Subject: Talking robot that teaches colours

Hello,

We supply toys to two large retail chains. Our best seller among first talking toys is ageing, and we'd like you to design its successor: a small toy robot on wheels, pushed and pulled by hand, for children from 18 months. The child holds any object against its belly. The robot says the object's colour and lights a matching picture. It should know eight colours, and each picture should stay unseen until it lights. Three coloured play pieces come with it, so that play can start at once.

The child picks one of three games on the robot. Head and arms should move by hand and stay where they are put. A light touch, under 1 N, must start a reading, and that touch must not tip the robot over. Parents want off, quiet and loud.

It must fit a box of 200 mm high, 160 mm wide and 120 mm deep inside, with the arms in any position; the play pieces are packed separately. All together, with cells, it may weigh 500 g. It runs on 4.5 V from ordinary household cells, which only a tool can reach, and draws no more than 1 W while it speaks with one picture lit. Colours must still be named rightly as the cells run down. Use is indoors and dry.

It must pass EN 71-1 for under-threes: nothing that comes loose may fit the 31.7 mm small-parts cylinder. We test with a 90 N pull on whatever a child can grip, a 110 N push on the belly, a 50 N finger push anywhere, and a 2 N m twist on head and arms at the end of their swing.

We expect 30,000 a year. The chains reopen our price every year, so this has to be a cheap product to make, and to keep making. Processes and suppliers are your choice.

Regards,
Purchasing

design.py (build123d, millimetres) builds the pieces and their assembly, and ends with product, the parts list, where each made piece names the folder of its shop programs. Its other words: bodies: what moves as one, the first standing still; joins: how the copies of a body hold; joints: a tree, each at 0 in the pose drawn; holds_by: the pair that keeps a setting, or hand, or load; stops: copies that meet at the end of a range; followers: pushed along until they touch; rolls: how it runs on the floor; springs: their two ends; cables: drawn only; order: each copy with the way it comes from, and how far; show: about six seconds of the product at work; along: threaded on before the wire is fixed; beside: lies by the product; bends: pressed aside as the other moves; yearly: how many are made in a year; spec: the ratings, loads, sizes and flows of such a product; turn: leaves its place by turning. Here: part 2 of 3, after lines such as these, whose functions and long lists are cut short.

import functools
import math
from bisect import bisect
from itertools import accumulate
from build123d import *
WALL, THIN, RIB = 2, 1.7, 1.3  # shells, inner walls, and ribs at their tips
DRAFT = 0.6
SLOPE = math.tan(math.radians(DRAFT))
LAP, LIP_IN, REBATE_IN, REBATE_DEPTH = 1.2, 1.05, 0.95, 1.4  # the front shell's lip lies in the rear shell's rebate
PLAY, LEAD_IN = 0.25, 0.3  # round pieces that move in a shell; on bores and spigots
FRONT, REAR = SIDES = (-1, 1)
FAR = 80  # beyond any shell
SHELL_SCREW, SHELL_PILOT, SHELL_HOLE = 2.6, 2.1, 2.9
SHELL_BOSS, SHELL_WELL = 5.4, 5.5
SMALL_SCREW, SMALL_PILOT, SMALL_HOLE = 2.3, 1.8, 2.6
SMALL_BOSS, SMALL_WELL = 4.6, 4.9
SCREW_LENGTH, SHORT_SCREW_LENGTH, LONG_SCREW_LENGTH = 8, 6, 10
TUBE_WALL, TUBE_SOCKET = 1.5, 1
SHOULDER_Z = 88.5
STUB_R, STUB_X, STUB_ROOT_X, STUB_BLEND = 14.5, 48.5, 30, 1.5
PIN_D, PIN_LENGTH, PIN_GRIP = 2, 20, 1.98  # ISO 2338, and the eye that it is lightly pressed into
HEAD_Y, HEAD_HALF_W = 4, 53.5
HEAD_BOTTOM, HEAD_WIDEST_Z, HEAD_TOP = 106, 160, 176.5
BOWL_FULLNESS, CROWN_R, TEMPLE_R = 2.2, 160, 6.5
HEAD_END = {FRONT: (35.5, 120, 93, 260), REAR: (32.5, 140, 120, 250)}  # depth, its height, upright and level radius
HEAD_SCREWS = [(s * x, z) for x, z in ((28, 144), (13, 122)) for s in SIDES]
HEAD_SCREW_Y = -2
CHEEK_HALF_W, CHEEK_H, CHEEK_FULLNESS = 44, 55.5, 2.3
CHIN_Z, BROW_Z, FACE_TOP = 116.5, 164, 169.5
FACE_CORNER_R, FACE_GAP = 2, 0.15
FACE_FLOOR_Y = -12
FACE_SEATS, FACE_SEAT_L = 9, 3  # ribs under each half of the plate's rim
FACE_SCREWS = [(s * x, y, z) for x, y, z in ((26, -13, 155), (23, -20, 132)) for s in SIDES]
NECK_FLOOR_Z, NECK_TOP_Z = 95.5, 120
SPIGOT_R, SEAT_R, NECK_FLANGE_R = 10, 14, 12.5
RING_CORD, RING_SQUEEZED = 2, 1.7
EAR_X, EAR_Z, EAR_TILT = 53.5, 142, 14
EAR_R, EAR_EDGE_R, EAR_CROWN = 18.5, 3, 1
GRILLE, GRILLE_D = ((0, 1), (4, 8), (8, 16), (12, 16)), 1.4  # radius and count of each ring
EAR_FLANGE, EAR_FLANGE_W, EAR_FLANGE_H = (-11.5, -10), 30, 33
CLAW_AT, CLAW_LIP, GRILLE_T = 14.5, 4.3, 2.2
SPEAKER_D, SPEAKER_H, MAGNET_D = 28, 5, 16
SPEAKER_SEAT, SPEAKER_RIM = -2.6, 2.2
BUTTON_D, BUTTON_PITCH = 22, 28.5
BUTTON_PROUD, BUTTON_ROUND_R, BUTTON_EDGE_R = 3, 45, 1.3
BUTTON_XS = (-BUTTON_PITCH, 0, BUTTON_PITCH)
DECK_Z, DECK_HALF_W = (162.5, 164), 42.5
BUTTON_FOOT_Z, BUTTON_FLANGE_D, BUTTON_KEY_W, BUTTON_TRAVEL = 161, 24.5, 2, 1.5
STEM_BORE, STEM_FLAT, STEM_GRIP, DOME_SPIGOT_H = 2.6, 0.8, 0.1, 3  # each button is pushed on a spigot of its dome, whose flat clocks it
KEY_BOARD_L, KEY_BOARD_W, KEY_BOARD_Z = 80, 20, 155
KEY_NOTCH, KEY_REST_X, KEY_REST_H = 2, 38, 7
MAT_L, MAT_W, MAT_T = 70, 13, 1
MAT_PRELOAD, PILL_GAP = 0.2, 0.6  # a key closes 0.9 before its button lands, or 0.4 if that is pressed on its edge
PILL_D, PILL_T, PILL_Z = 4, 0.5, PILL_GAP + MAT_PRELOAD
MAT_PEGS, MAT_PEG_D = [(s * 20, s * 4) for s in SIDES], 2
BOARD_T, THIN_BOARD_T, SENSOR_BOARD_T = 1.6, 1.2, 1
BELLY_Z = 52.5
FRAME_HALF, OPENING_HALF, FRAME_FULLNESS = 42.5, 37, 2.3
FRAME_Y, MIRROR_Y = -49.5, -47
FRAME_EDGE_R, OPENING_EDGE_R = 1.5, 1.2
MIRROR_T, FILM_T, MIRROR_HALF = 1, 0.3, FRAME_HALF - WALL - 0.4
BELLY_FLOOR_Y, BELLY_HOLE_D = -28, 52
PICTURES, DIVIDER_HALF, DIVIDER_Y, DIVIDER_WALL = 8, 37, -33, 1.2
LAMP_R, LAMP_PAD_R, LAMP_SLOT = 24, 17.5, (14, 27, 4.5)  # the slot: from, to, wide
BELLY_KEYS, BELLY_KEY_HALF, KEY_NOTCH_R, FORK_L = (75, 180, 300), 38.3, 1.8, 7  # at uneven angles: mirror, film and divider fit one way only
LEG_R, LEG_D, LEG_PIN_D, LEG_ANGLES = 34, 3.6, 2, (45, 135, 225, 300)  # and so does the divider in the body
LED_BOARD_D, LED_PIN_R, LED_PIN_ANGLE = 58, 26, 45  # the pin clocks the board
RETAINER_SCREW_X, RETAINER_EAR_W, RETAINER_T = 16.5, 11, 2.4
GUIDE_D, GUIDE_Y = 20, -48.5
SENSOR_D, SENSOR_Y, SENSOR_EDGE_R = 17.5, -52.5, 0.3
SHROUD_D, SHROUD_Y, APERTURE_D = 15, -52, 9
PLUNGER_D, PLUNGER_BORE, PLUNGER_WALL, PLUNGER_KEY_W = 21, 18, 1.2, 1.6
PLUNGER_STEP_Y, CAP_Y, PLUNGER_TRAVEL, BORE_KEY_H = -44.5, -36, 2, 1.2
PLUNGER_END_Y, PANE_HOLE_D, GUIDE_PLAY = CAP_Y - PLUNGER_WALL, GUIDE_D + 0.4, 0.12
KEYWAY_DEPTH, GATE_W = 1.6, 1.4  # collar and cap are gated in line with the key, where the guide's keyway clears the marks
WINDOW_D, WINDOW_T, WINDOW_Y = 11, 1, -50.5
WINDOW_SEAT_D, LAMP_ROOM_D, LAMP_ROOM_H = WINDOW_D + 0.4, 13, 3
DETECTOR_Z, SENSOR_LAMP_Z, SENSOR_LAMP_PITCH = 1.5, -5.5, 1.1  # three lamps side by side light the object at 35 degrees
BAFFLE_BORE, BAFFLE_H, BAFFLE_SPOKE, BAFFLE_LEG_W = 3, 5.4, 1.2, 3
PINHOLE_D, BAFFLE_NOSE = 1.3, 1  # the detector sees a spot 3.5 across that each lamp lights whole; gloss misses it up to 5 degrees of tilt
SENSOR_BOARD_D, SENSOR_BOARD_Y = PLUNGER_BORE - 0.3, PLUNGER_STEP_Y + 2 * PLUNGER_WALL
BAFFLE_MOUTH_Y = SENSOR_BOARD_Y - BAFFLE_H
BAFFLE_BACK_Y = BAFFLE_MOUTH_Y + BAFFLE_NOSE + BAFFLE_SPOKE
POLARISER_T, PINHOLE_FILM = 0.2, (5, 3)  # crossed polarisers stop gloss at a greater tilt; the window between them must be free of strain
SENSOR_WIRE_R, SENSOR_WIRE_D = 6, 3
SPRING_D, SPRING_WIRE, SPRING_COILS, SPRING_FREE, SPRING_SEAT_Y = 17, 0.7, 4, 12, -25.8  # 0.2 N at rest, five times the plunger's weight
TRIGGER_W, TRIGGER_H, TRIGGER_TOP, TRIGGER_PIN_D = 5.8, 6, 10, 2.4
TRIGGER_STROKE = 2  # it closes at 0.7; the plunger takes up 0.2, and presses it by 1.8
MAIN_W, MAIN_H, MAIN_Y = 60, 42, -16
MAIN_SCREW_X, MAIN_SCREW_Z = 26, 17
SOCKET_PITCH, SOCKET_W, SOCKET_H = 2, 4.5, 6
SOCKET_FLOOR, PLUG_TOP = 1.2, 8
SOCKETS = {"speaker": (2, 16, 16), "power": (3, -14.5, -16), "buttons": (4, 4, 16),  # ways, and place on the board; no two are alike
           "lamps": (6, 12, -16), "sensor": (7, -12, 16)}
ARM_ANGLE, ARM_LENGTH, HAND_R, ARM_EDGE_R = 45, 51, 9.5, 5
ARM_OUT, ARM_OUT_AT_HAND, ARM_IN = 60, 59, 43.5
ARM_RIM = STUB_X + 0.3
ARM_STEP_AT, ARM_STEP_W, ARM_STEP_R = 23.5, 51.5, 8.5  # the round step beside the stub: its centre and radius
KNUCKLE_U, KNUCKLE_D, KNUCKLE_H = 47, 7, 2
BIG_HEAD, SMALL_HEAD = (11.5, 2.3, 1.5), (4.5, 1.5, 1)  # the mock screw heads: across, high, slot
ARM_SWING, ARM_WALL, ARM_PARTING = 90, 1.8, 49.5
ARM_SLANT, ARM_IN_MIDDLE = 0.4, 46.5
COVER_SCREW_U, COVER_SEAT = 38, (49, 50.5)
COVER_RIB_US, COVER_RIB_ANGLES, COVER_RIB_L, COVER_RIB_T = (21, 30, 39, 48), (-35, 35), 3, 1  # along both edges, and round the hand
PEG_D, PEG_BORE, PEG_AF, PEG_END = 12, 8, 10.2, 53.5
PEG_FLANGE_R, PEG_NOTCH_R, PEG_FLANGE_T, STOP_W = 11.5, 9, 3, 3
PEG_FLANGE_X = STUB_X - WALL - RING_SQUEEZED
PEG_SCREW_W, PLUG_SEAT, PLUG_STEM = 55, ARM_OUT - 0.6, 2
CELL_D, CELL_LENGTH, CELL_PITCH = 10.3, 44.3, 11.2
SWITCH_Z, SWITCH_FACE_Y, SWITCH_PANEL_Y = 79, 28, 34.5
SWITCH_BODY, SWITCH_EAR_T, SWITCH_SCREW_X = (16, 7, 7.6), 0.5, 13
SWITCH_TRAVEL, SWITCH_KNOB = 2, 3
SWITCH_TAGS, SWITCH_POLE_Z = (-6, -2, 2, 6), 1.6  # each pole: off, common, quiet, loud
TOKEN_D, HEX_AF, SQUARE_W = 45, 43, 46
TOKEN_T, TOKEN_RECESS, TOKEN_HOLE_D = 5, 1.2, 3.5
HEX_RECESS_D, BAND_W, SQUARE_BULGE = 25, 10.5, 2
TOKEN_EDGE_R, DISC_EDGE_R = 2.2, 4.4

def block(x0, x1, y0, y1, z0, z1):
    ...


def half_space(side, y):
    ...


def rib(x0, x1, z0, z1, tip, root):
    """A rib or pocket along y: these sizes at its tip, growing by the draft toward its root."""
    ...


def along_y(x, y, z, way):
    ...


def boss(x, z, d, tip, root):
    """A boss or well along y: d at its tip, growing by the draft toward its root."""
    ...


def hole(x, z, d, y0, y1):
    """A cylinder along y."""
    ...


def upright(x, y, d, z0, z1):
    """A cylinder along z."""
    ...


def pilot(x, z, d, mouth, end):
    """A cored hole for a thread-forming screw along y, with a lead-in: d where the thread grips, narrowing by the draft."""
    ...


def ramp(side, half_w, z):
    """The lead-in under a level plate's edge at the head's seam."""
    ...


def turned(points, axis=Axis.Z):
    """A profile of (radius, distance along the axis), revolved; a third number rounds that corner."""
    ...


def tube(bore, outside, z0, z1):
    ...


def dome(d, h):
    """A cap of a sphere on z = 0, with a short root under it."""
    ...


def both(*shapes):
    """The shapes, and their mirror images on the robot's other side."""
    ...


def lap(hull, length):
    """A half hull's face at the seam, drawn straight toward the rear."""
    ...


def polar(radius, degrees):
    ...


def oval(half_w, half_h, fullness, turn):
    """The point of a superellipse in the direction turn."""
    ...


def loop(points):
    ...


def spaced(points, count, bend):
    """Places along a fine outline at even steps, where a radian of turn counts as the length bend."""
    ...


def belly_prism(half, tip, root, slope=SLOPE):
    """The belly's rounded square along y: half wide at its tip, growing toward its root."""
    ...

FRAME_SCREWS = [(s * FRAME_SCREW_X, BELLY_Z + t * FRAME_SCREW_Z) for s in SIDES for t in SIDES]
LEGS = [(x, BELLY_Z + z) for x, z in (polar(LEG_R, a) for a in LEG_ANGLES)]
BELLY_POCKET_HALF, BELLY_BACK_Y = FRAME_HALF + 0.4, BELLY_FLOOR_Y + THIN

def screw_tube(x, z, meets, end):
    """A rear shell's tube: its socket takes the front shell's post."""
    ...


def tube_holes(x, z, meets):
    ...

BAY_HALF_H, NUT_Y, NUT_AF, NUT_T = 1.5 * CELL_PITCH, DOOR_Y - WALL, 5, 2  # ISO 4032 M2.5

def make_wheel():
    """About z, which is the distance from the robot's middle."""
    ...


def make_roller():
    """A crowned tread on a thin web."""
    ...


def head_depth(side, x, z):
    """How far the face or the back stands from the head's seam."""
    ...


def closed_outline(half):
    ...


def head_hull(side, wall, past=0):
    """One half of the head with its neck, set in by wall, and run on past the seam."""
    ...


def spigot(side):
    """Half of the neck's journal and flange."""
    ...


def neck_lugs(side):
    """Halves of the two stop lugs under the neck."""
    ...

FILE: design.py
EAR_PLANES = [Plane((s * EAR_X, HEAD_Y, EAR_Z), x_dir=(0, 1, 0), z_dir=(s * math.cos(math.radians(EAR_TILT)), 0, -math.sin(math.radians(EAR_TILT)))) for s in SIDES]


def ear_claws(side):
    """Two ribs at each ear, notched for its flange."""
    claws = []
    for at in (-CLAW_AT, CLAW_AT):
        claw = rib(at - RIB / 2, at + RIB / 2, EAR_FLANGE[0] - CLAW_LIP, -2, side * 5, side * 36)
        claw = claw.cut(rib(-FAR, FAR, EAR_FLANGE[0] - 0.1, EAR_FLANGE[1] + 0.1, side * (EAR_FLANGE_W / 2 + 0.15), 0),
                        upright(0, 0, 2 * EAR_R + 0.7, EAR_FLANGE[1] - 0.5, 0))
        claws.append(Plane(EAR_PLANES[1].origin, x_dir=Vector(0, 1, 0).cross(EAR_PLANES[1].z_dir), z_dir=EAR_PLANES[1].z_dir) * claw)
    return both(*claws)


def head_ribs(side):
    """What both head shells have inside: the deck that guides the buttons, seats for their board, and the ears' claws."""
    end = FAR * 0.6 if side == REAR else FACE_FLOOR_Y + 1
    low, top = KEY_BOARD_Z - 5, KEY_BOARD_Z + BOARD_T + MAT_T
    slot = [rib(-FAR, FAR, KEY_BOARD_Z, high, HEAD_Y + side * deep, HEAD_Y - side)
            for high, deep in ((top + 0.03, MAT_W / 2 + 0.2), (top - MAT_T + 0.25, KEY_BOARD_W / 2 - KEY_NOTCH + 0.15))]
    hanger = rib(BUTTON_PITCH / 2 - RIB / 2, BUTTON_PITCH / 2 + RIB / 2, low, DECK_Z[0] + 0.5, HEAD_Y, end).cut(*slot)
    rest = rib(KEY_REST_X - RIB / 2, KEY_REST_X + RIB / 2, KEY_BOARD_Z - KEY_REST_H, KEY_BOARD_Z - KEY_BOARD_W / 2 * SLOPE, HEAD_Y, end)
    deck = rib(-DECK_HALF_W, DECK_HALF_W, DECK_Z[0] + 0.13, DECK_Z[1] + 0.13, HEAD_Y, end)
    keyways = [block(x - BUTTON_FLANGE_D / 2 - PLAY, x + BUTTON_FLANGE_D / 2 + PLAY, HEAD_Y - BUTTON_KEY_W / 2 - PLAY, HEAD_Y + BUTTON_KEY_W / 2 + PLAY, 0, HEAD_TOP)
               for x in BUTTON_XS]
    return [deck.cut(*keyways, ramp(side, DECK_HALF_W + 1, DECK_Z[0])), *both(hanger, rest), *ear_claws(side)]


def head_openings():
    """Notches in the seam, for buttons, ears and the leads through the neck."""
    buttons = [upright(x, HEAD_Y, BUTTON_D + 2 * PLAY, DECK_Z[0] - 1, HEAD_TOP + FAR) for x in BUTTON_XS]
    ears = [Solid.make_cylinder(EAR_R + 0.35, FAR, p.offset(EAR_FLANGE[1] - 0.5)) for p in EAR_PLANES]
    return [*buttons, *ears, upright(0, HEAD_Y, 2 * (SPIGOT_R - WALL), 0, NECK_FLOOR_Z + WALL)]


@functools.cache
def face_outline():
    """The shield: cheeks, chin and arched brow."""
    cheeks = [(x, CHIN_Z + CHEEK_H + z) for x, z in (oval(CHEEK_HALF_W, CHEEK_H, CHEEK_FULLNESS, math.radians(a)) for a in range(-180, 1, 10))]
    with BuildSketch() as shield:
        with BuildLine():
            cheek = Spline(*cheeks, mode=Mode.PRIVATE).split(Plane.XZ.offset(-BROW_Z))
            add(cheek)
            ThreePointArc(cheek @ 1, (0, FACE_TOP), cheek @ 0)
        make_face()
        fillet(shield.vertices(), FACE_CORNER_R)
    right = split(shield.sketch, Plane.YZ, mode=Mode.PRIVATE).face().outer_wire().edges()
    fine = sorted({tuple(round(c, 4) for c in e @ (k / 40)) for e in right if e.center().X > 1 for k in range(41)}, key=lambda p: math.atan2(p[1] - EAR_Z, p[0]))
    return closed_outline(spaced([Vector(x, 0, z) for x, z, _ in fine], 34, 7))


def face_prism(grow, tip, root):
    """The face's shield along y, set out by grow at its tip, with draft toward its root."""
    points = face_outline()
    out = [Vector(0, 1, 0).cross(points[(i + 1) % len(points)] - points[i - 1]).normalized() for i in range(len(points))]
    return Solid.make_loft([loop([p + n * g + Vector(0, y, 0) for p, n in zip(points, out)])
                            for g, y in ((grow, tip), (grow + abs(root - tip) * SLOPE, root))], ruled=True)


def face_seats():
    """Ribs round the tub's wall; the face plate's rim lies on their ends."""
    points = face_outline()
    places = spaced(points[:len(points) // 2 + 1], FACE_SEATS, 7)
    seats = []
    for p in closed_outline(places):
        i = min(range(len(points)), key=lambda k: (points[k] - p).length)
        seat = rib(-RIB / 2, RIB / 2, -FACE_SEAT_L, THIN / 2, HEAD_Y - head_depth(FRONT, p.X, p.Z) - 1, FACE_FLOOR_Y + 0.5)
        along = (points[(i + 1) % len(points)] - points[i - 1]).normalized()
        seats.append(Plane(p, x_dir=-along, z_dir=along.cross(Vector(0, -1, 0))) * seat)
    return [seat & face_swell(THIN) for seat in seats]


FACE_BACK_Y = FACE_FLOOR_Y + THIN


@functools.cache
def make_head_front():
    """Its tub seats the face plate, which is screwed on from inside."""
    with BuildPart() as room:
        add(head_hull(FRONT, WALL, 2 * LAP))
        add(face_prism(THIN, FACE_BACK_Y, -FAR / 2), mode=Mode.SUBTRACT)
        add(head_ribs(FRONT), mode=Mode.SUBTRACT)
        add([boss(x, z, SHELL_BOSS, HEAD_SCREW_Y, FACE_FLOOR_Y + 1) for x, z in HEAD_SCREWS], mode=Mode.SUBTRACT)
    with BuildPart() as shell:
        add(head_hull(FRONT, 0))
        add(lap(head_hull(FRONT, LIP_IN), LAP))
        add([spigot(FRONT), *neck_lugs(FRONT)])
        add(room.part, mode=Mode.SUBTRACT)
        add(face_prism(0, FACE_FLOOR_Y, -FAR / 2), mode=Mode.SUBTRACT)
        add(face_seats())
        add(head_openings(), mode=Mode.SUBTRACT)
        add([pilot(x, z, SHELL_PILOT, HEAD_SCREW_Y, FACE_BACK_Y) for x, z in HEAD_SCREWS], mode=Mode.SUBTRACT)
        add([boss(x, z, SMALL_WELL + 2 * TUBE_WALL, y, FACE_FLOOR_Y + 0.5) for x, y, z in FACE_SCREWS])
        add([h for x, y, z in FACE_SCREWS for h in (hole(x, z, SMALL_HOLE, y, y + THIN), boss(x, z, SMALL_WELL, y + THIN, FACE_BACK_Y + 1))], mode=Mode.SUBTRACT)
    return shell.part


@functools.cache
def make_head_rear():
    tubes = [screw_tube(x, z, HEAD_SCREW_Y, FAR * 0.6) for x, z in HEAD_SCREWS]
    with BuildPart() as room:
        add(head_hull(REAR, WALL, LAP))
        add(lap(head_hull(REAR, REBATE_IN), REBATE_DEPTH))
        add([*head_ribs(REAR), *tubes], mode=Mode.SUBTRACT)
    with BuildPart() as shell:
        add(head_hull(REAR, 0))
        add([spigot(REAR), *neck_lugs(REAR)])
        add(room.part, mode=Mode.SUBTRACT)
        add([t & half_space(FRONT, HEAD_Y) for t in tubes])
        add(head_openings(), mode=Mode.SUBTRACT)
        add([h for x, z in HEAD_SCREWS for h in tube_holes(x, z, HEAD_SCREW_Y)], mode=Mode.SUBTRACT)
    return shell.part


@functools.cache
def face_swell(inset):
    """What lies behind the face's surface, a torus, set in by inset."""
    depth, height, upright_r, level_r = HEAD_END[FRONT]
    with BuildPart() as swell:
        with BuildSketch(Plane((0, HEAD_Y - depth + upright_r, height), x_dir=(0, 1, 0), z_dir=(1, 0, 0))):
            Circle(upright_r - inset)
        revolve(axis=Axis((0, HEAD_Y - depth + level_r, 0), (0, 0, 1)))
    return swell.part.rotate(Axis((0, HEAD_Y - depth + level_r, 0), (0, 0, 1)), 180)


def make_face_plate():
    with BuildPart() as room:
        add(face_swell(THIN) & block(-FAR, FAR, -FAR, 0, HEAD_BOTTOM, HEAD_TOP))
        add([boss(x, z, SMALL_BOSS, y, -FAR / 2) for x, y, z in FACE_SCREWS], mode=Mode.SUBTRACT)
    with BuildPart() as plate:
        add(face_prism(-FACE_GAP - 0.3, -FAR / 2, FACE_FLOOR_Y + 1))
        add(face_swell(-0.1), mode=Mode.INTERSECT)
        add(room.part, mode=Mode.SUBTRACT)
        add([pilot(x, z, SMALL_PILOT, y, HEAD_Y - head_depth(FRONT, x, z) + THIN + 0.4) for x, y, z in FACE_SCREWS], mode=Mode.SUBTRACT)
    return plate.part


def make_ear_cap():
    """A perforated cup with a seat for the speaker; its flange slides into the head's claws."""
    seat_r = SPEAKER_D / 2 + 0.15
    with BuildPart() as ear:
        with BuildSketch(Plane.XY.offset(EAR_FLANGE[0])):
            RectangleRounded(EAR_FLANGE_W, EAR_FLANGE_H, 3)
        extrude(amount=EAR_FLANGE[1] - EAR_FLANGE[0])
        for inset, under, mode in ((0, 0, Mode.ADD), (THIN, GRILLE_T, Mode.SUBTRACT)):
            with BuildSketch(Plane.XZ) as section:
                with BuildLine():
                    crown = TangentArc((0, EAR_CROWN - under), (EAR_R - inset, -0.4 - under * 0.85), tangent=(1, 0))
                    Polyline(crown @ 1, (EAR_R + 0.12 - inset, EAR_FLANGE[0]), (0, EAR_FLANGE[0]), crown @ 0)
                make_face()
                fillet(section.vertices().sort_by(Axis.Y)[-2], EAR_EDGE_R - inset)
                if inset:  # the speaker's seat
                    Polygon((seat_r - 1.05, 0), (seat_r - 1, SPEAKER_SEAT), (seat_r, SPEAKER_SEAT), (seat_r + 0.05, SPEAKER_SEAT - 1.8),
                            (seat_r + 1.1, SPEAKER_SEAT - 1.8), (seat_r + 1.2, 0), align=None, mode=Mode.SUBTRACT)
            revolve(axis=Axis.Z, mode=mode)
        with BuildSketch(Plane.XY.offset(SPEAKER_SEAT)):
            for radius, count in GRILLE:
                with PolarLocations(radius, count):
                    Circle(GRILLE_D / 2)
        extrude(amount=2 * EAR_CROWN - SPEAKER_SEAT, mode=Mode.SUBTRACT)
    return ear.part


def make_speaker_clamp():
    """A spacer ring that backs the speaker's glued rim against the head's claws."""
    r, top, (low, _) = SPEAKER_D / 2, SPEAKER_SEAT - SPEAKER_RIM, EAR_FLANGE
    return turned([(r - 1.6, top), (r - 0.2 - LEAD_IN, top), (r - 0.2, top - LEAD_IN), (r - 0.1, low + RIB), (EAR_R - THIN - 0.05, low + RIB),
                   (EAR_R - THIN - 0.05, low), (r - 1.5, low)])


def button(x):
    """A cap that follows the crown at x from the head's middle, about its own axis."""
    def swell(inset):
        centre = Axis((-x, 0, HEAD_TOP - CROWN_R), (0, 1, 0))
        with BuildPart() as ring:
            with BuildSketch(Plane((-x, 0, HEAD_TOP + BUTTON_PROUD - BUTTON_ROUND_R), x_dir=(0, 0, -1), z_dir=(1, 0, 0))):
                Circle(BUTTON_ROUND_R - inset)
            revolve(axis=centre, revolution_arc=60)
        return ring.part.rotate(centre, -30)
    r, high, sole = BUTTON_D / 2, HEAD_TOP + 2 * BUTTON_PROUD, KEY_BOARD_Z + BOARD_T + BUTTON_TRAVEL
    feet = [rib(-RIB / 2, RIB / 2, s * (MAT_W / 2 + 1.6), s * (r - 0.9), sole, high).rotate(Axis.X, 90) for s in SIDES]  # they land on the board
    with BuildPart() as room:
        add(turned([(2.4, BUTTON_FOOT_Z), (r - 1.4, BUTTON_FOOT_Z), (r - 1.6, high), (2.6, high)]))
        bore = turned([(0, BUTTON_FOOT_Z), (STEM_BORE / 2, BUTTON_FOOT_Z), (STEM_BORE / 2 - 0.2, high), (0, high)])
        add(bore.split(Plane((STEM_FLAT, 0, BUTTON_FOOT_Z), z_dir=(-1, 0, -SLOPE))))
        add(swell(THIN), mode=Mode.INTERSECT)
        add(feet, mode=Mode.SUBTRACT)
    with BuildPart() as cap:
        add(turned([(0, BUTTON_FOOT_Z), (r + 0.08, BUTTON_FOOT_Z), (r - 0.14, high), (0, high)]))
        add(swell(0), mode=Mode.INTERSECT)
        fillet(cap.faces().sort_by(Axis.Z)[-1].edges(), BUTTON_EDGE_R)
        with BuildSketch(Plane.XY.offset(BUTTON_FOOT_Z)):
            Circle(BUTTON_FLANGE_D / 2)
        extrude(amount=DECK_Z[0] - BUTTON_FOOT_Z)
        with BuildSketch(Plane.XY.offset(DECK_Z[0])):
            Rectangle(BUTTON_FLANGE_D - 0.3, BUTTON_KEY_W)
        extrude(amount=2.9)
        add([f.split(Plane.XY.offset(DECK_Z[0]), Keep.BOTTOM) for f in feet])
        add(room.part, mode=Mode.SUBTRACT)
    return cap.part


def make_middle_button():
    return button(0)


def make_side_button():
    return button(BUTTON_PITCH)


def make_key_mat():
    """On z = 0, free of its buttons; each dome is moulded onto a carbon pill, and a groove vents them."""
    top, pill, r = BUTTON_FOOT_Z - KEY_BOARD_Z - BOARD_T + MAT_PRELOAD, PILL_Z + PILL_T, STEM_BORE / 2 + STEM_GRIP
    spigot = turned([(0, top), (r, top), (r, top + DOME_SPIGOT_H - 1), (r - 0.4, top + DOME_SPIGOT_H), (0, top + DOME_SPIGOT_H)])
    spigot = spigot.split(Plane.YZ.offset(STEM_FLAT + STEM_GRIP), Keep.BOTTOM)
    with BuildPart() as mat:
        with BuildSketch():
            RectangleRounded(MAT_L, MAT_W, 2)
        extrude(amount=MAT_T)
        with Locations(*((x, 0) for x in BUTTON_XS)):
            add(turned([(0, MAT_T), (5.1, MAT_T), (3.2, 3.1), (3.1, top), (0, top)]))
            add(turned([(0, 0), (4.4, 0), (4.3, MAT_T), (2.7, 2.7), (PILL_D / 2 + 0.1, 2.7), (PILL_D / 2, pill), (0, pill)]), mode=Mode.SUBTRACT)
        add([Pos(x, 0) * Rot(0, 0, 180 * (x < 0)) * spigot for x in BUTTON_XS])
        add(block(-MAT_L / 2, MAT_L / 2, -0.5, 0.5, 0, 0.3), mode=Mode.SUBTRACT)
        with BuildSketch():
            with Locations(*MAT_PEGS):
                Circle(MAT_PEG_D / 2)
        extrude(amount=-BOARD_T)
    return mat.part


def make_button_board():
    """Notched for the hangers in the head, and drilled for the mat's pegs."""
    with BuildPart() as board:
        with BuildSketch():
            Rectangle(KEY_BOARD_L, KEY_BOARD_W)
            with GridLocations(BUTTON_PITCH, KEY_BOARD_W, 2, 2):
                RectangleRounded(RIB + 0.7, 2 * KEY_NOTCH, 0.6, mode=Mode.SUBTRACT)
            with Locations(*MAT_PEGS):
                Circle(MAT_PEG_D / 2, mode=Mode.SUBTRACT)
        extrude(amount=BOARD_T)
    return board.part


# ---------------------------------------------------------------- belly

def at_keys(inner, outer, low, high, tip, root):
    """A rib at each of the belly's keys: between two of its rounded squares, and from low to high across the radius."""
    reach = lambda half, angle: math.hypot(*oval(half, half, FRAME_FULLNESS, math.radians(angle)))
    return [Pos(0, 0, BELLY_Z) * Rot(0, -a, 0) * rib(reach(inner, a), reach(outer, a), low, high, tip, root) for a in BELLY_KEYS]


def make_belly_frame():
    """Its lip holds the mirror, and three keys clock what lies behind it; four posts are screwed to the body from inside."""
    keys = at_keys(BELLY_KEY_HALF, FRAME_HALF - WALL / 2, -RIB / 2, RIB / 2, DIVIDER_Y + 1, MIRROR_Y - 1)
    with BuildPart() as room:
        add(belly_prism(FRAME_HALF - WALL, MIRROR_Y, BELLY_FLOOR_Y + 1))
        add([boss(x, z, SMALL_BOSS, BELLY_FLOOR_Y, MIRROR_Y - 1) for x, z in FRAME_SCREWS], mode=Mode.SUBTRACT)
        add([key.chamfer(LEAD_IN, None, key.faces().sort_by(Axis.Y)[-1].edges()) for key in keys], mode=Mode.SUBTRACT)
    with BuildPart() as frame:
        add(belly_prism(FRAME_HALF, FRAME_Y, BELLY_FLOOR_Y))
        fillet(frame.faces().sort_by(Axis.Y)[0].edges(), FRAME_EDGE_R)
        add(belly_prism(OPENING_HALF - 0.2, MIRROR_Y + 0.5, FRAME_Y - 1, 0.08), mode=Mode.SUBTRACT)
        fillet(frame.faces().sort_by(Axis.Y)[0].inner_wires()[0].edges(), OPENING_EDGE_R)
        add(room.part, mode=Mode.SUBTRACT)
        add([pilot(x, z, SMALL_PILOT, BELLY_FLOOR_Y, MIRROR_Y + 1) for x, z in FRAME_SCREWS], mode=Mode.SUBTRACT)
    return frame.part


def pane(thickness):
    """Mirror or film, flat on z = 0, notched for the frame's posts and keys."""
    with BuildPart() as sheet:
        with BuildSketch():
            add(Face(loop([Vector(*oval(MIRROR_HALF, MIRROR_HALF, FRAME_FULLNESS, math.radians(a))) for a in range(0, 360, 10)])))
            with Locations(*((x, z - BELLY_Z) for x, z in FRAME_SCREWS)):
                Circle(SMALL_BOSS / 2 + 0.35, mode=Mode.SUBTRACT)
            notch_half = BELLY_KEY_HALF + KEY_NOTCH_R - 0.6
            with Locations(*(oval(notch_half, notch_half, FRAME_FULLNESS, math.radians(a)) for a in BELLY_KEYS)):
                Circle(KEY_NOTCH_R, mode=Mode.SUBTRACT)
            Circle(PANE_HOLE_D / 2, mode=Mode.SUBTRACT)
        extrude(amount=thickness)
    return sheet.part


def make_mirror():
    return pane(MIRROR_T)


def make_picture_film():
    return pane(FILM_T)


DIVIDER_FRONT_Y, GUIDE_BORE = MIRROR_Y + MIRROR_T + FILM_T, PLUNGER_D + 2 * GUIDE_PLAY
RETAINER_Y = DIVIDER_Y + THIN_BOARD_T


def make_light_divider():
    """Eight cells round the plunger's guide. Three forks slide on the frame's keys; four legs stand in the body's tub and hold it against the mirror."""
    front, floor, guide_r = DIVIDER_FRONT_Y, DIVIDER_Y - 1.4, GUIDE_BORE / 2
    middle = Axis((0, 0, BELLY_Z), (0, 1, 0))
    with BuildPart() as cells:
        add(belly_prism(DIVIDER_HALF - DIVIDER_WALL - 0.3, floor, front - 1))
        add(boss(0, BELLY_Z, GUIDE_BORE + 2 * DIVIDER_WALL + 0.1, front, DIVIDER_Y), mode=Mode.SUBTRACT)
        spoke = rib(0, FRAME_HALF + 5, BELLY_Z - DIVIDER_WALL / 2, BELLY_Z + DIVIDER_WALL / 2, front, DIVIDER_Y)
        add([spoke.rotate(middle, 360 * k / PICTURES) for k in range(PICTURES)], mode=Mode.SUBTRACT)
        add(both(boss(RETAINER_SCREW_X, BELLY_Z, SMALL_BOSS, DIVIDER_Y - 9, DIVIDER_Y)), mode=Mode.SUBTRACT)
        add(rib(-2.3, 2.3, BELLY_Z, BELLY_Z + guide_r + KEYWAY_DEPTH + RIB, front, DIVIDER_Y), mode=Mode.SUBTRACT)
    with BuildPart() as divider:
        add(belly_prism(DIVIDER_HALF - 0.13, front, DIVIDER_Y))
        for s in SIDES:
            add(at_keys(DIVIDER_HALF - 0.7, MIRROR_HALF - 0.3, s * (RIB / 2 + 0.15), s * (RIB / 2 + 0.15 + DIVIDER_WALL), DIVIDER_Y - FORK_L, DIVIDER_Y))
        add(cells.part, mode=Mode.SUBTRACT)
        add(hole(0, BELLY_Z, GUIDE_D, GUIDE_Y, front + 0.5))
        add([boss(x, z, LEG_D, BELLY_FLOOR_Y, DIVIDER_Y) for x, z in LEGS])
        add([hole(x, z, LEG_PIN_D, BELLY_FLOOR_Y, BELLY_BACK_Y) for x, z in LEGS])
        chamfer(divider.edges().group_by(Axis.Y)[-1], LEAD_IN)
        pin_x, pin_z = polar(LED_PIN_R, LED_PIN_ANGLE)
        pin_end = RETAINER_Y + 1
        add(Pos(pin_x, 0, BELLY_Z + pin_z) * turned([(0, DIVIDER_Y), (LEG_PIN_D / 2, DIVIDER_Y), (LEG_PIN_D / 2, pin_end - LEAD_IN),
                                                     (LEG_PIN_D / 2 - LEAD_IN, pin_end), (0, pin_end)], Axis.Y))
        add([boss(0, BELLY_Z, SENSOR_D + 2 * GUIDE_PLAY, GUIDE_Y, PLUNGER_STEP_Y), boss(0, BELLY_Z, GUIDE_BORE, PLUNGER_STEP_Y, DIVIDER_Y + 1)], mode=Mode.SUBTRACT)
        chamfer(divider.edges().filter_by(GeomType.CIRCLE).filter_by_position(Axis.Y, DIVIDER_Y, DIVIDER_Y).sort_by(SortBy.RADIUS)[-1], LEAD_IN)
        add(rib(-PLUNGER_KEY_W / 2 - PLAY, PLUNGER_KEY_W / 2 + PLAY, BELLY_Z, BELLY_Z + guide_r + KEYWAY_DEPTH, PLUNGER_STEP_Y, DIVIDER_Y + 1), mode=Mode.SUBTRACT)
        with BuildSketch(along_y(0, DIVIDER_Y, BELLY_Z, FRONT)):
            with PolarLocations((LAMP_SLOT[0] + LAMP_SLOT[1]) / 2, PICTURES, 180 / PICTURES):
                SlotOverall(LAMP_SLOT[1] - LAMP_SLOT[0], LAMP_SLOT[2])
        extrude(amount=DIVIDER_Y - floor + 0.5, mode=Mode.SUBTRACT)
        add(both(pilot(RETAINER_SCREW_X, BELLY_Z, SMALL_PILOT, DIVIDER_Y, DIVIDER_Y - 7.6)), mode=Mode.SUBTRACT)
    return divider.part


def make_led_board():
    with BuildPart() as board:
        with BuildSketch():
            Circle(LED_BOARD_D / 2)
            Circle(GUIDE_BORE / 2 + 0.2, mode=Mode.SUBTRACT)
            with GridLocations(2 * RETAINER_SCREW_X, 0, 2, 1):
                Circle(SMALL_HOLE / 2, mode=Mode.SUBTRACT)
            with Locations(polar(LED_PIN_R, LED_PIN_ANGLE)):
                Circle(LEG_PIN_D / 2 + 0.15, mode=Mode.SUBTRACT)
        extrude(amount=THIN_BOARD_T)
    return board.part


def bore_keyway(y0, y1):
    """Shroud, board and cap slide on a key in the bottom of the collar's bore."""
    return block(-PLUNGER_KEY_W / 2 - 0.1, PLUNGER_KEY_W / 2 + 0.1, y0, y1, -PLUNGER_D, BORE_KEY_H + 0.15 - PLUNGER_BORE / 2)


def make_sensor_collar():
    """The plunger's body: the child presses an object on its mouth."""
    r, step = SENSOR_D / 2, PLUNGER_STEP_Y
    with BuildPart() as collar:
        with BuildSketch() as section:
            Polygon((r - 0.05, SENSOR_Y), (r + 0.04, step), (PLUNGER_D / 2, step), (PLUNGER_D / 2 + 0.08, PLUNGER_END_Y),
                    (PLUNGER_BORE / 2 + 0.07 + LEAD_IN, PLUNGER_END_Y),
                    (PLUNGER_BORE / 2 + 0.07, PLUNGER_END_Y - LEAD_IN), (PLUNGER_BORE / 2, step + PLUNGER_WALL), (SHROUD_D / 2 + 0.15, step + PLUNGER_WALL),
                    (SHROUD_D / 2 + 0.05, SENSOR_Y), align=None)
            fillet(section.vertices().group_by(Axis.Y)[0], SENSOR_EDGE_R)
        revolve(axis=Axis.Y)
        add(rib(-PLUNGER_KEY_W / 2 + 0.08, PLUNGER_KEY_W / 2 - 0.08, PLUNGER_D / 2 - 0.6, PLUNGER_D / 2 + 1, step, PLUNGER_END_Y))
        add(rib(-PLUNGER_KEY_W / 2 + 0.08, PLUNGER_KEY_W / 2 - 0.08, -PLUNGER_BORE / 2 - 0.5, BORE_KEY_H - PLUNGER_BORE / 2, PLUNGER_END_Y - 1,
                step + PLUNGER_WALL / 2))
    return collar.part


def make_sensor_shroud():
    """Keeps daylight from the detector, and seats the window; a groove in its bore clocks the baffle."""
    r, step, flange_r, ledge = SHROUD_D / 2, PLUNGER_STEP_Y + PLUNGER_WALL, PLUNGER_BORE / 2 - 0.1, SENSOR_BOARD_Y - LAMP_ROOM_H
    seat_r, room_r = WINDOW_SEAT_D / 2, LAMP_ROOM_D / 2
    with BuildPart() as shroud:
        add(turned([(APERTURE_D / 2 + 0.2, SHROUD_Y), (r - 0.05, SHROUD_Y, LEAD_IN), (r + 0.04, step), (flange_r, step), (flange_r, SENSOR_BOARD_Y),
                    (room_r + 0.05, SENSOR_BOARD_Y), (room_r, ledge), (seat_r + 0.05, ledge - 0.7), (seat_r, WINDOW_Y), (APERTURE_D / 2, WINDOW_Y)], Axis.Y))
        add(bore_keyway(step, SENSOR_BOARD_Y), mode=Mode.SUBTRACT)
        add(rib(-BAFFLE_SPOKE / 2 - 0.1, BAFFLE_SPOKE / 2 + 0.1, 0, room_r - 0.15, WINDOW_Y, SENSOR_BOARD_Y), mode=Mode.SUBTRACT)
    return shroud.part


def make_sensor_window():
    with BuildPart() as window:
        with BuildSketch():
            Circle(WINDOW_D / 2)
        extrude(amount=WINDOW_T)
    return window.part

def make_sensor_baffle():
    """A matt tube with a pinhole over the detector, on two spokes clear of the light, in a ring that backs the window and stands on the board on two legs."""
    front, mouth, r, ring_r = WINDOW_Y + WINDOW_T, BAFFLE_MOUTH_Y, BAFFLE_BORE / 2, WINDOW_SEAT_D / 2 - 0.1
    back = BAFFLE_BACK_Y
    with BuildPart() as baffle:
        with BuildSketch(along_y(0, back, 0, FRONT)):
            Circle(ring_r)
            with Locations((0, ring_r)):  # key
                Rectangle(BAFFLE_SPOKE, 2 * (LAMP_ROOM_D / 2 - 0.3 - ring_r))
            Circle(APERTURE_D / 2, mode=Mode.SUBTRACT)
        extrude(amount=back - front, taper=DRAFT)
        skirt = turned([(APERTURE_D / 2, back), (ring_r, back), (ring_r - 0.04, SENSOR_BOARD_Y), (APERTURE_D / 2 + 0.04, SENSOR_BOARD_Y)], Axis.Y)
        add(skirt & rib(-FAR, FAR, -BAFFLE_LEG_W / 2, BAFFLE_LEG_W / 2, SENSOR_BOARD_Y, back))  # legs
        with Locations((0, 0, DETECTOR_Z)):
            add(turned([(PINHOLE_D / 2, mouth), (r, mouth), (r + 1.1, mouth + BAFFLE_NOSE), (r + 1.04, SENSOR_BOARD_Y), (r + 0.06, SENSOR_BOARD_Y),
                        (r, mouth + 1.5 * BAFFLE_NOSE), (PINHOLE_D / 2 + 0.02, mouth + BAFFLE_NOSE / 2)], Axis.Y).rotate(Axis.Y, 90))
            add(both(block(r + 0.5, ring_r - 0.6, mouth + BAFFLE_NOSE + 0.1, back, -BAFFLE_SPOKE / 2, BAFFLE_SPOKE / 2)))
    return baffle.part


def make_sensor_lamp_film():
    """A polariser behind the baffle's ring, which the lamps' light passes on its way to the mouth; its straight edge sets its axis."""
    with BuildPart() as film:
        Cylinder(WINDOW_D / 2, POLARISER_T, align=(Align.CENTER, Align.CENTER, Align.MIN))
        split(bisect_by=Plane.XZ.offset(BAFFLE_LEG_W / 2 + 0.2))
    return film.part


def make_sensor_pinhole_film():
    """A polariser on the baffle's nose, its axis square to that of the lamps' film; its long side lies level."""
    with BuildPart() as film:
        with BuildSketch():
            Rectangle(*PINHOLE_FILM)
        extrude(amount=POLARISER_T)
    return film.part


def make_sensor_board():
    with BuildPart() as board:
        with BuildSketch():
            Circle(SENSOR_BOARD_D / 2)
            with Locations((0, -PLUNGER_BORE / 2)):
                RectangleRounded(PLUNGER_KEY_W + 0.2, 2 * (BORE_KEY_H + 0.35), 0.5, mode=Mode.SUBTRACT)
        extrude(amount=SENSOR_BOARD_T)
    return board.part


def make_plunger_cap():
    """Closes the collar over the sensor board, and centres the spring."""
    r, seat_r, board = PLUNGER_BORE / 2, SPRING_D / 2 - SPRING_WIRE - 0.15, SENSOR_BOARD_Y + SENSOR_BOARD_T
    with BuildPart() as cap:
        add(turned([(0, PLUNGER_END_Y), (r - 1.35, PLUNGER_END_Y), (r - 1.3, board), (r - 0.1 - LEAD_IN, board), (r - 0.1, board + LEAD_IN),
                    (r + 0.02, PLUNGER_END_Y), (PLUNGER_D / 2, PLUNGER_END_Y), (PLUNGER_D / 2, CAP_Y), (seat_r, CAP_Y), (seat_r - 0.3, CAP_Y + 1.2),
                    (seat_r - 1.2, CAP_Y + 1.2), (seat_r - 1.3, CAP_Y), (0, CAP_Y)], Axis.Y))
        add(hole(0, SENSOR_WIRE_R - 1.5, SENSOR_WIRE_D, board, CAP_Y + 2), mode=Mode.SUBTRACT)
        add(Pos(0, 0, 0.5) * bore_keyway(board, PLUNGER_END_Y), mode=Mode.SUBTRACT)
    return cap.part


def make_plunger_spring():
    """The room that the coil takes with the plunger out."""
    return tube(SPRING_D - 2 * SPRING_WIRE, SPRING_D, 0, SPRING_SEAT_Y - CAP_Y)


def make_plunger_retainer():
    """Seats the spring and the trigger switch; its nose is the plunger's hard stop."""
    r, nose, back, nest = SPRING_D / 2 + 0.4, CAP_Y + PLUNGER_TRAVEL, SPRING_SEAT_Y + 1.5, TRIGGER_W / 2 + RIB
    with BuildPart() as retainer:
        with BuildSketch(along_y(0, RETAINER_Y, 0, REAR)):
            SlotCenterToCenter(2 * RETAINER_SCREW_X, RETAINER_EAR_W)
            Circle(PLUNGER_D / 2 + 2)
            with GridLocations(2 * RETAINER_SCREW_X, 0, 2, 1):
                Circle(SMALL_HOLE / 2, mode=Mode.SUBTRACT)
        extrude(amount=RETAINER_T)
        add(turned([(0, nose), (PLUNGER_D / 2, nose), (PLUNGER_D / 2, RETAINER_Y + RETAINER_T), (PLUNGER_D / 2 - 0.1, back), (0, back)], Axis.Y))
        add(boss(0, 0, 2 * r, SPRING_SEAT_Y, nose), mode=Mode.SUBTRACT)
        add(block(-nest, nest, SPRING_SEAT_Y - 2.9, SPRING_SEAT_Y, -nest, nest))
        add(block(-TRIGGER_W / 2 - 0.1, TRIGGER_W / 2 + 0.1, nose, SPRING_SEAT_Y, -TRIGGER_W / 2 - 0.1, TRIGGER_W / 2 + 0.1), mode=Mode.SUBTRACT)
        add([hole(0, SENSOR_WIRE_R, SENSOR_WIRE_D, SPRING_SEAT_Y - 1, back), block(-2.2, 2.2, SPRING_SEAT_Y, back, -0.8, 0.8)], mode=Mode.SUBTRACT)
    return retainer.part


def make_main_board():
    with BuildPart() as board:
        with BuildSketch():
            Rectangle(MAIN_W, MAIN_H)
            with GridLocations(2 * MAIN_SCREW_X, 2 * MAIN_SCREW_Z, 2, 2):
                Circle(SMALL_HOLE / 2, mode=Mode.SUBTRACT)
        extrude(amount=BOARD_T)
    return board.part


# ---------------------------------------------------------------- arms, built in u, v, w

def arm_outline(inset):
    lean = math.asin((STUB_R - HAND_R) / ARM_LENGTH)
    big, small, out = STUB_R - inset, HAND_R - inset, Vector(math.sin(lean), math.cos(lean))
    a, b, flip = out * big, Vector(ARM_LENGTH, 0) + out * small, lambda p: Vector(p.X, -p.Y)
    return Face(Wire([Edge.make_line(a, b), Edge.make_three_point_arc(b, (ARM_LENGTH + small, 0), flip(b)), Edge.make_line(flip(b), flip(a)),
                      Edge.make_three_point_arc(flip(a), (-big, 0), a)]))


def arm_form(inset):
    """The arm's outside set in by inset, with draft both ways from the parting."""
    with BuildPart() as form:
        extrude(Pos(0, 0, ARM_PARTING) * arm_outline(inset), amount=ARM_OUT + 2 - ARM_PARTING, dir=(0, 0, 1), taper=1)
        split(bisect_by=Plane((0, 0, ARM_OUT - inset), z_dir=(ARM_OUT_AT_HAND - ARM_OUT, 0, -ARM_LENGTH)))
        fillet(form.faces().sort_by(Axis.Z)[-1].edges(), ARM_EDGE_R - inset)
        extrude(Pos(0, 0, ARM_PARTING) * arm_outline(inset), amount=ARM_PARTING - ARM_IN + 1, dir=(0, 0, -1), taper=-0.6 if inset else 2)
    return form.part


def arm_inner_face(lift):
    """All that lies outboard of the arm's inner face, which clears the stub and follows the torso."""
    with BuildPart() as beyond:
        with BuildSketch(Plane.YZ):
            Polygon((-FAR / 2, ARM_RIM), ((ARM_IN_MIDDLE - ARM_RIM) / ARM_SLANT, ARM_RIM), ((ARM_IN_MIDDLE - ARM_IN) / ARM_SLANT, ARM_IN), (FAR / 2, ARM_IN),
                    (FAR / 2, FAR + 20), (-FAR / 2, FAR + 20), align=None)
        extrude(amount=FAR + 20, both=True)
        with BuildSketch(Plane.XZ.rotated((0, 0, 180))):
            Polygon((0, ARM_RIM), (ARM_STEP_AT, ARM_RIM), (ARM_STEP_AT, ARM_IN - 1), (0, ARM_IN - 1), align=None)
            with Locations((ARM_STEP_AT, ARM_STEP_W - lift)):
                Circle(ARM_STEP_R - lift, mode=Mode.SUBTRACT)
        revolve(axis=Axis.Z, mode=Mode.SUBTRACT)
    return Pos(0, 0, lift) * beyond.part


def hexagon(across_flats, z0, z1):
    """A hexagon that narrows by the draft toward z1."""
    with BuildPart() as prism:
        with BuildSketch(Plane.XY.offset(z0)):
            RegularPolygon(across_flats / 2, 6, major_radius=False)
        extrude(amount=z1 - z0, taper=DRAFT)
    return prism.part


def slotted_dome(d, h, slot):
    return dome(d, h).cut(block(-slot / 2, slot / 2, -d, d, h * 0.4, d))


def cover_seats():
    """Ribs on the arm's wall; the cover's rim lies on their ends."""
    def seat(reach):
        return rib(reach - ARM_WALL - COVER_RIB_L, reach, -COVER_RIB_T / 2, COVER_RIB_T / 2, ARM_IN, ARM_OUT).rotate(Axis.X, 90)
    edges = [Pos(u, 0) * Rot(0, 0, 90 * s) * seat(STUB_R + (HAND_R - STUB_R) * u / ARM_LENGTH) for u in COVER_RIB_US for s in SIDES]
    hand = [Pos(ARM_LENGTH, 0) * Rot(0, 0, a) * seat(HAND_R) for a in COVER_RIB_ANGLES]
    behind_cover = arm_inner_face(THIN)
    return [r & behind_cover for r in edges + hand]


@functools.cache
def make_right_arm():
    """A hollow shell with a hexagon socket for the shoulder peg, a mock screw head on the hand and a knuckle on its front edge."""
    socket_r, well_r = PEG_D / 2 + 0.05, SHELL_WELL / 2
    edge_v, top = STUB_R + (HAND_R - STUB_R) * KNUCKLE_U / ARM_LENGTH, ARM_OUT + (ARM_OUT_AT_HAND - ARM_OUT) * KNUCKLE_U / ARM_LENGTH
    with BuildPart() as room:
        add(arm_form(ARM_WALL))
        add(turned([(socket_r + 0.1, STUB_X + LEAD_IN), (socket_r + 0.1 + LEAD_IN, STUB_X), (socket_r + 1.5, STUB_X), (socket_r + 1.5, ARM_RIM + THIN),
                    (socket_r + 2.1, ARM_RIM + THIN), (socket_r + 2.2, ARM_OUT), (socket_r - 0.08, ARM_OUT)]), mode=Mode.SUBTRACT)
        add(turned([(0, PEG_END), (well_r + 1.15, PEG_END), (well_r + 1.25, ARM_OUT), (0, ARM_OUT)]), mode=Mode.SUBTRACT)
        add(upright(0, 0, PEG_D + 1, ARM_RIM + LEAD_IN, ARM_OUT).cut(hexagon(PEG_AF + 0.2, ARM_RIM + LEAD_IN, ARM_OUT)), mode=Mode.SUBTRACT)
        add(Pos(COVER_SCREW_U, 0) * turned([(0, COVER_SEAT[1]), (SMALL_BOSS / 2, COVER_SEAT[1]), (SMALL_BOSS / 2 + 0.3, FAR), (0, FAR)]), mode=Mode.SUBTRACT)
        add(cover_seats(), mode=Mode.SUBTRACT)
    with BuildPart() as arm:
        add(arm_form(0))
        add(arm_inner_face(0), mode=Mode.INTERSECT)
        add(Pos(KNUCKLE_U, 0, top - 0.15) * slotted_dome(*SMALL_HEAD))
        add(Plane((KNUCKLE_U, edge_v - 0.2, ARM_PARTING), x_dir=(0, 0, 1), z_dir=(STUB_R - HAND_R, ARM_LENGTH, 0)) * dome(KNUCKLE_D, KNUCKLE_H + 0.2))
        add(tube(PEG_D, 2 * socket_r + 3, STUB_X, ARM_RIM))
        add(room.part, mode=Mode.SUBTRACT)
        add(turned([(0, PEG_END), (SHELL_HOLE / 2, PEG_END), (SHELL_HOLE / 2, PEG_SCREW_W), (well_r - 0.05, PEG_SCREW_W), (well_r, PLUG_SEAT),
                    (BIG_HEAD[0] / 2 + 0.05, PLUG_SEAT), (BIG_HEAD[0] / 2 + 0.1, ARM_OUT + 1), (0, ARM_OUT + 1)]), mode=Mode.SUBTRACT)
        add(pilot(COVER_SCREW_U, 0, SMALL_PILOT, COVER_SEAT[1], COVER_SEAT[0] + SCREW_LENGTH + 0.6).rotate(Axis.X, 90), mode=Mode.SUBTRACT)
    return arm.part


def make_shoulder_plug():
    """The big mock screw head; it closes the well of the real screw. A child could swallow it, so it is glued in, and drilled out to change an arm."""
    stem = SHELL_WELL - 0.1
    with BuildPart() as plug:
        add(Pos(0, 0, ARM_OUT) * slotted_dome(*BIG_HEAD).split(Plane.XY))
        add(upright(0, 0, BIG_HEAD[0], PLUG_SEAT, ARM_OUT))
        add(tube(stem - 2.2, stem, PLUG_SEAT - PLUG_STEM, PLUG_SEAT))
        chamfer(plug.faces().sort_by(Axis.Z)[0].outer_wire().edges(), 0.3)
    return plug.part


def make_left_arm():
    with BuildPart() as arm:
        add(make_right_arm())
        mirror(about=Plane.XZ, mode=Mode.REPLACE)
    return arm.part


@functools.cache
def make_right_arm_cover():
    """Closes the arm's inner face; one screw holds it on the ribs under its rim."""
    with BuildPart() as cover:
        extrude(Pos(0, 0, ARM_IN - 1) * arm_outline(ARM_WALL + 0.1), amount=10, dir=(0, 0, 1))
        add(arm_inner_face(THIN), mode=Mode.SUBTRACT)
        add(Pos(COVER_SCREW_U, 0) * turned([(0, ARM_IN), (SMALL_WELL / 2 + 1.4, ARM_IN), (SMALL_WELL / 2 + 1.3, COVER_SEAT[1]), (0, COVER_SEAT[1])]))
        add(arm_inner_face(0), mode=Mode.INTERSECT)
        add(Pos(COVER_SCREW_U, 0) * turned([(0, ARM_IN), (SMALL_WELL / 2 + 0.07, ARM_IN), (SMALL_WELL / 2, COVER_SEAT[0]), (SMALL_HOLE / 2, COVER_SEAT[0]),
                                            (SMALL_HOLE / 2, FAR), (0, FAR)]), mode=Mode.SUBTRACT)
        add(upright(0, 0, PEG_D + 3.4, ARM_IN, FAR), mode=Mode.SUBTRACT)
    return cover.part


def make_left_arm_cover():
    with BuildPart() as cover:
        add(make_right_arm_cover())
        mirror(about=Plane.XZ, mode=Mode.REPLACE)
    return cover.part


def make_shoulder_peg():
    """Its hexagon carries the arm; the ends of the two notches in its flange meet a stop rib in each body shell."""
    low, half = PEG_FLANGE_X - PEG_FLANGE_T, math.radians(ARM_SWING / 2)
    with BuildPart() as peg:
        with BuildSketch(Plane.XY.offset(low)):
            Circle(PEG_FLANGE_R)
            for turn in (0, 180):
                Polygon((0, 0), *((FAR * math.cos(half), s * FAR * math.sin(half)) for s in SIDES), rotation=turn, align=None, mode=Mode.SUBTRACT)
                with PolarLocations(PEG_FLANGE_R, 2, turn - ARM_SWING / 2, 2 * ARM_SWING):
                    Rectangle(PEG_FLANGE_R, STOP_W + 0.06, mode=Mode.SUBTRACT)
            Circle(PEG_NOTCH_R)
        extrude(amount=PEG_FLANGE_T)
        add(turned([(0, PEG_FLANGE_X), (PEG_D / 2, PEG_FLANGE_X), (PEG_D / 2 - 0.04, ARM_RIM), (0, ARM_RIM)]))
        add(hexagon(PEG_AF, ARM_RIM, PEG_END))
        chamfer(peg.faces().sort_by(Axis.Z)[-1].edges(), LEAD_IN)
        add(turned([(SHELL_BOSS / 2 - 0.1, low), (PEG_BORE / 2 + 0.1, low), (PEG_BORE / 2, PEG_END - THIN), (SHELL_BOSS / 2, PEG_END - THIN)]), mode=Mode.SUBTRACT)
        add(pilot(0, 0, SHELL_PILOT, PEG_END, low).rotate(Axis.X, 90), mode=Mode.SUBTRACT)
    return peg.part


# ---------------------------------------------------------------- tokens, lying on their backs, the hole toward +y

def token(outline, recess, hole_at, edge_r=TOKEN_EDGE_R, square_hole=False):
    with BuildPart() as piece:
        extrude(outline, amount=TOKEN_T)
        fillet(piece.faces().sort_by(Axis.Z)[-1].edges(), edge_r)
        extrude(Pos(0, 0, TOKEN_T - TOKEN_RECESS) * recess, amount=TOKEN_T, mode=Mode.SUBTRACT)
        with BuildSketch():
            add(outline)
            offset(amount=-WALL)
            with Locations(hole_at):
                Circle(TOKEN_HOLE_D / 2 + 2.6, mode=Mode.SUBTRACT)
        extrude(amount=TOKEN_T - TOKEN_RECESS - WALL, mode=Mode.SUBTRACT)  # cored back
        with BuildSketch(), Locations(hole_at):
            if square_hole:
                RectangleRounded(TOKEN_HOLE_D, TOKEN_HOLE_D, 0.6, rotation=45)
            else:
                Circle(TOKEN_HOLE_D / 2)
        extrude(amount=TOKEN_T, taper=-2 * DRAFT, mode=Mode.SUBTRACT)
    return piece.part


def make_hexagon_token():
    with BuildSketch() as outline:
        RegularPolygon(HEX_AF / 2, 6, major_radius=False, rotation=30)
        fillet(outline.vertices(), 6)
    with BuildSketch() as recess:
        Circle(HEX_RECESS_D / 2)
    return token(outline.sketch, recess.sketch, (0, 18.5))


def make_disc_token():
    with BuildSketch() as outline:
        Circle(TOKEN_D / 2)
    with BuildSketch() as recess:
        Rectangle(BAND_W, 2 * TOKEN_D)
    return token(outline.sketch, recess.sketch, (0, 17), DISC_EDGE_R)


def make_square_token():
    corner = SQUARE_W / 2 - SQUARE_BULGE
    with BuildSketch() as outline:
        with BuildLine():
            for k in range(4):
                ThreePointArc(*(Vector(*p).rotate(Axis.Z, 90 * k) for p in ((corner, -corner), (SQUARE_W / 2, 0), (corner, corner))))
        make_face()
        fillet(outline.vertices(), 8)
    with BuildSketch() as recess:
        for turn in (-45, 45):
            Rectangle(BAND_W, 2 * SQUARE_W, rotation=turn)
    return token(outline.sketch, recess.sketch, (-16, 16), square_hole=True)


# ---------------------------------------------------------------- bought parts

def pan_screw(d, length, head_d, head_h, tip_d, tip_length):
    with BuildPart() as screw:
        add(turned([(0, -length), (tip_d / 2, -length), (d / 2, tip_length - length), (d / 2, 0), (head_d / 2, 0), (head_d / 2, head_h * 0.55),
                    (head_d * 0.33, head_h), (0, head_h)]))
        with BuildSketch(Plane.XY.offset(head_h)):
            for turn in (0, 90):
                Rectangle(head_d * 0.52, d * 0.22, rotation=turn)
        extrude(amount=-head_h * 0.55, mode=Mode.SUBTRACT)
    return screw.part


def tapping_screw(d, length):
    return pan_screw(d, length, 1.9 * d, 0.83 * d, 0.2 * d, 0.8 * d)


def make_door_screw():
    return pan_screw(2.5, SCREW_LENGTH, 5, 2.1, 1.9, 0.3)


def make_door_nut():
    with BuildPart() as nut:
        with BuildSketch():
            RegularPolygon(NUT_AF / 2, 6, major_radius=False)
            Circle(2.5 / 2, mode=Mode.SUBTRACT)
        extrude(amount=NUT_T)
    return nut.part


def o_ring(bore):
    with BuildPart() as ring:
        Torus((bore + RING_CORD) / 2, RING_CORD / 2)
    return ring.part


def make_roller_pin():
    with BuildPart() as pin:
        Cylinder(PIN_D / 2, PIN_LENGTH, align=(Align.CENTER, Align.CENTER, Align.MIN))
        chamfer(pin.edges().filter_by(GeomType.CIRCLE), 0.2)
    return pin.part


def make_cell():
    r, shoulder = CELL_D / 2, CELL_LENGTH - 1.2
    return turned([(0, 0), (r - 0.4, 0), (r, 0.5), (r, shoulder - 0.5), (r - 0.4, shoulder), (1.85, shoulder), (1.85, CELL_LENGTH), (0, CELL_LENGTH)])


def make_carbon_pill():
    with BuildPart() as pill:
        Cylinder(PILL_D / 2, PILL_T, align=(Align.CENTER, Align.CENTER, Align.MIN))
    return pill.part


def make_speaker():
    r, back = SPEAKER_D / 2, SPEAKER_SEAT - SPEAKER_RIM
    with BuildPart() as speaker:
        add(turned([(0, SPEAKER_SEAT - 0.4), (4, SPEAKER_SEAT - 1.2), (r - 1.5, SPEAKER_SEAT - 0.5), (r - 1.5, SPEAKER_SEAT), (r, SPEAKER_SEAT), (r, back),
                    (MAGNET_D / 2, back), (MAGNET_D / 2, SPEAKER_SEAT - SPEAKER_H), (0, SPEAKER_SEAT - SPEAKER_H)]))
        add([block(s * 1, s * 3, MAGNET_D / 2 + 1, r - 2.5, back - 0.6, back) for s in SIDES])  # solder tags
    return speaker.part


def make_power_switch():
    length, depth, height = SWITCH_BODY
    with BuildPart() as switch:
        add(block(-length / 2, length / 2, SWITCH_FACE_Y - depth, SWITCH_FACE_Y, -height / 2, height / 2))
        with BuildSketch(along_y(0, SWITCH_FACE_Y, 0, FRONT)):
            SlotCenterToCenter(2 * SWITCH_SCREW_X, 5.4)
            with GridLocations(2 * SWITCH_SCREW_X, 0, 2, 1):
                Circle(SMALL_HOLE / 2, mode=Mode.SUBTRACT)
        extrude(amount=SWITCH_EAR_T)
        add([block(x - 0.3, x + 0.3, SWITCH_FACE_Y - depth - 3, SWITCH_FACE_Y - depth, z - 0.6, z + 0.6)
             for x in SWITCH_TAGS for z in (-SWITCH_POLE_Z, SWITCH_POLE_Z)])
        add(block(-SWITCH_KNOB / 2 - SWITCH_TRAVEL, SWITCH_KNOB / 2 + SWITCH_TRAVEL, SWITCH_FACE_Y - 3, SWITCH_FACE_Y, -SWITCH_KNOB / 2 - 0.05,
                  SWITCH_KNOB / 2 + 0.05), mode=Mode.SUBTRACT)
    return switch.part


def make_power_switch_slider():
    return block(-SWITCH_KNOB / 2, SWITCH_KNOB / 2, SWITCH_FACE_Y - 2.95, SWITCH_FACE_Y + 5, -SWITCH_KNOB / 2, SWITCH_KNOB / 2)


def make_trigger_switch():
    with BuildPart() as switch:
        add(block(-TRIGGER_W / 2, TRIGGER_W / 2, SPRING_SEAT_Y - TRIGGER_H, SPRING_SEAT_Y, -TRIGGER_W / 2, TRIGGER_W / 2))
        add([hole(s * 1.5, 0, 0.6, SPRING_SEAT_Y, SPRING_SEAT_Y + 3) for s in SIDES])
        add(hole(0, 0, TRIGGER_PIN_D + 0.1, SPRING_SEAT_Y - TRIGGER_H, SPRING_SEAT_Y - 1), mode=Mode.SUBTRACT)
    return switch.part


def make_trigger_pin():
    return hole(0, 0, TRIGGER_PIN_D, SPRING_SEAT_Y - TRIGGER_TOP, SPRING_SEAT_Y - 1 - TRIGGER_STROKE - 0.3)


def socket(ways):
    half = (ways - 1) * SOCKET_PITCH / 2 + 1.95
    with BuildPart() as housing:
        add(block(-half, half, -SOCKET_W / 2, SOCKET_W / 2, 0, SOCKET_H))
        add([block(0.5 - half, half - 0.5, 0.5 - SOCKET_W / 2, SOCKET_W / 2 - 0.5, SOCKET_FLOOR, SOCKET_H),
             block(1.9 - half - 0.5, half - 1.9 + 0.5, -SOCKET_W / 2, 0, SOCKET_FLOOR + 1, SOCKET_H)], mode=Mode.SUBTRACT)
    return housing.part


def plug(ways):
    half = (ways - 1) * SOCKET_PITCH / 2 + 1.95
    with BuildPart() as housing:
        add([block(0.49 - half, half - 0.49, 0.49 - SOCKET_W / 2, SOCKET_W / 2 - 0.49, SOCKET_FLOOR, SOCKET_H),
             block(-half, half, -SOCKET_W / 2, SOCKET_W / 2, SOCKET_H, PLUG_TOP)])
        add(block(1.5 - half, half - 1.5, -SOCKET_W / 2, 0, SOCKET_FLOOR + 1.2, SOCKET_H))  # key
    return housing.part


# ---------------------------------------------------------------- places

ARM_WAY = (0, -math.cos(math.radians(ARM_ANGLE)), -math.sin(math.radians(ARM_ANGLE)))
RIGHT_ARM, LEFT_ARM = (Plane((0, 0, SHOULDER_Z), x_dir=ARM_WAY, z_dir=(s, 0, 0)).location for s in SIDES)
ARMS, BELLY = (RIGHT_ARM, LEFT_ARM), Pos(0, 0, BELLY_Z)
MAIN_TOP = Plane((0, MAIN_Y, BELLY_Z), x_dir=(-1, 0, 0), z_dir=(0, 1, 0)).location
SOCKET_PLACES = {ways: MAIN_TOP * Pos(x, y, 0) for ways, x, y in SOCKETS.values()}
KEYS = Pos(0, HEAD_Y, KEY_BOARD_Z)
TOKEN_PLACES = [Pos(x, y, 0) * Rot(0, 0, -35) for x, y in ((97, -36), (149, -18), (141, -71))]


def from_behind(x, y, z):
    return along_y(x, y, z, REAR).location


def from_ahead(x, y, z):
    return along_y(x, y, z, FRONT).location


def sideways(x, y, z, way):
    return Plane((x, y, z), x_dir=(0, 1, 0), z_dir=(way, 0, 0)).location


if __name__ == "__main__":
    shell_screw, small_screw = tapping_screw(SHELL_SCREW, SCREW_LENGTH), tapping_screw(SMALL_SCREW, SCREW_LENGTH)
    short_screw, long_screw = tapping_screw(SMALL_SCREW, SHORT_SCREW_LENGTH), tapping_screw(SMALL_SCREW, LONG_SCREW_LENGTH)
    side_button, ear_cap, carbon_pill = make_side_button(), make_ear_cap(), make_carbon_pill()
    wheel, roller, roller_pin = make_wheel(), make_roller(), make_roller_pin()
    peg, shoulder_plug, shoulder_ring = make_shoulder_peg(), make_shoulder_plug(), o_ring(PEG_D)
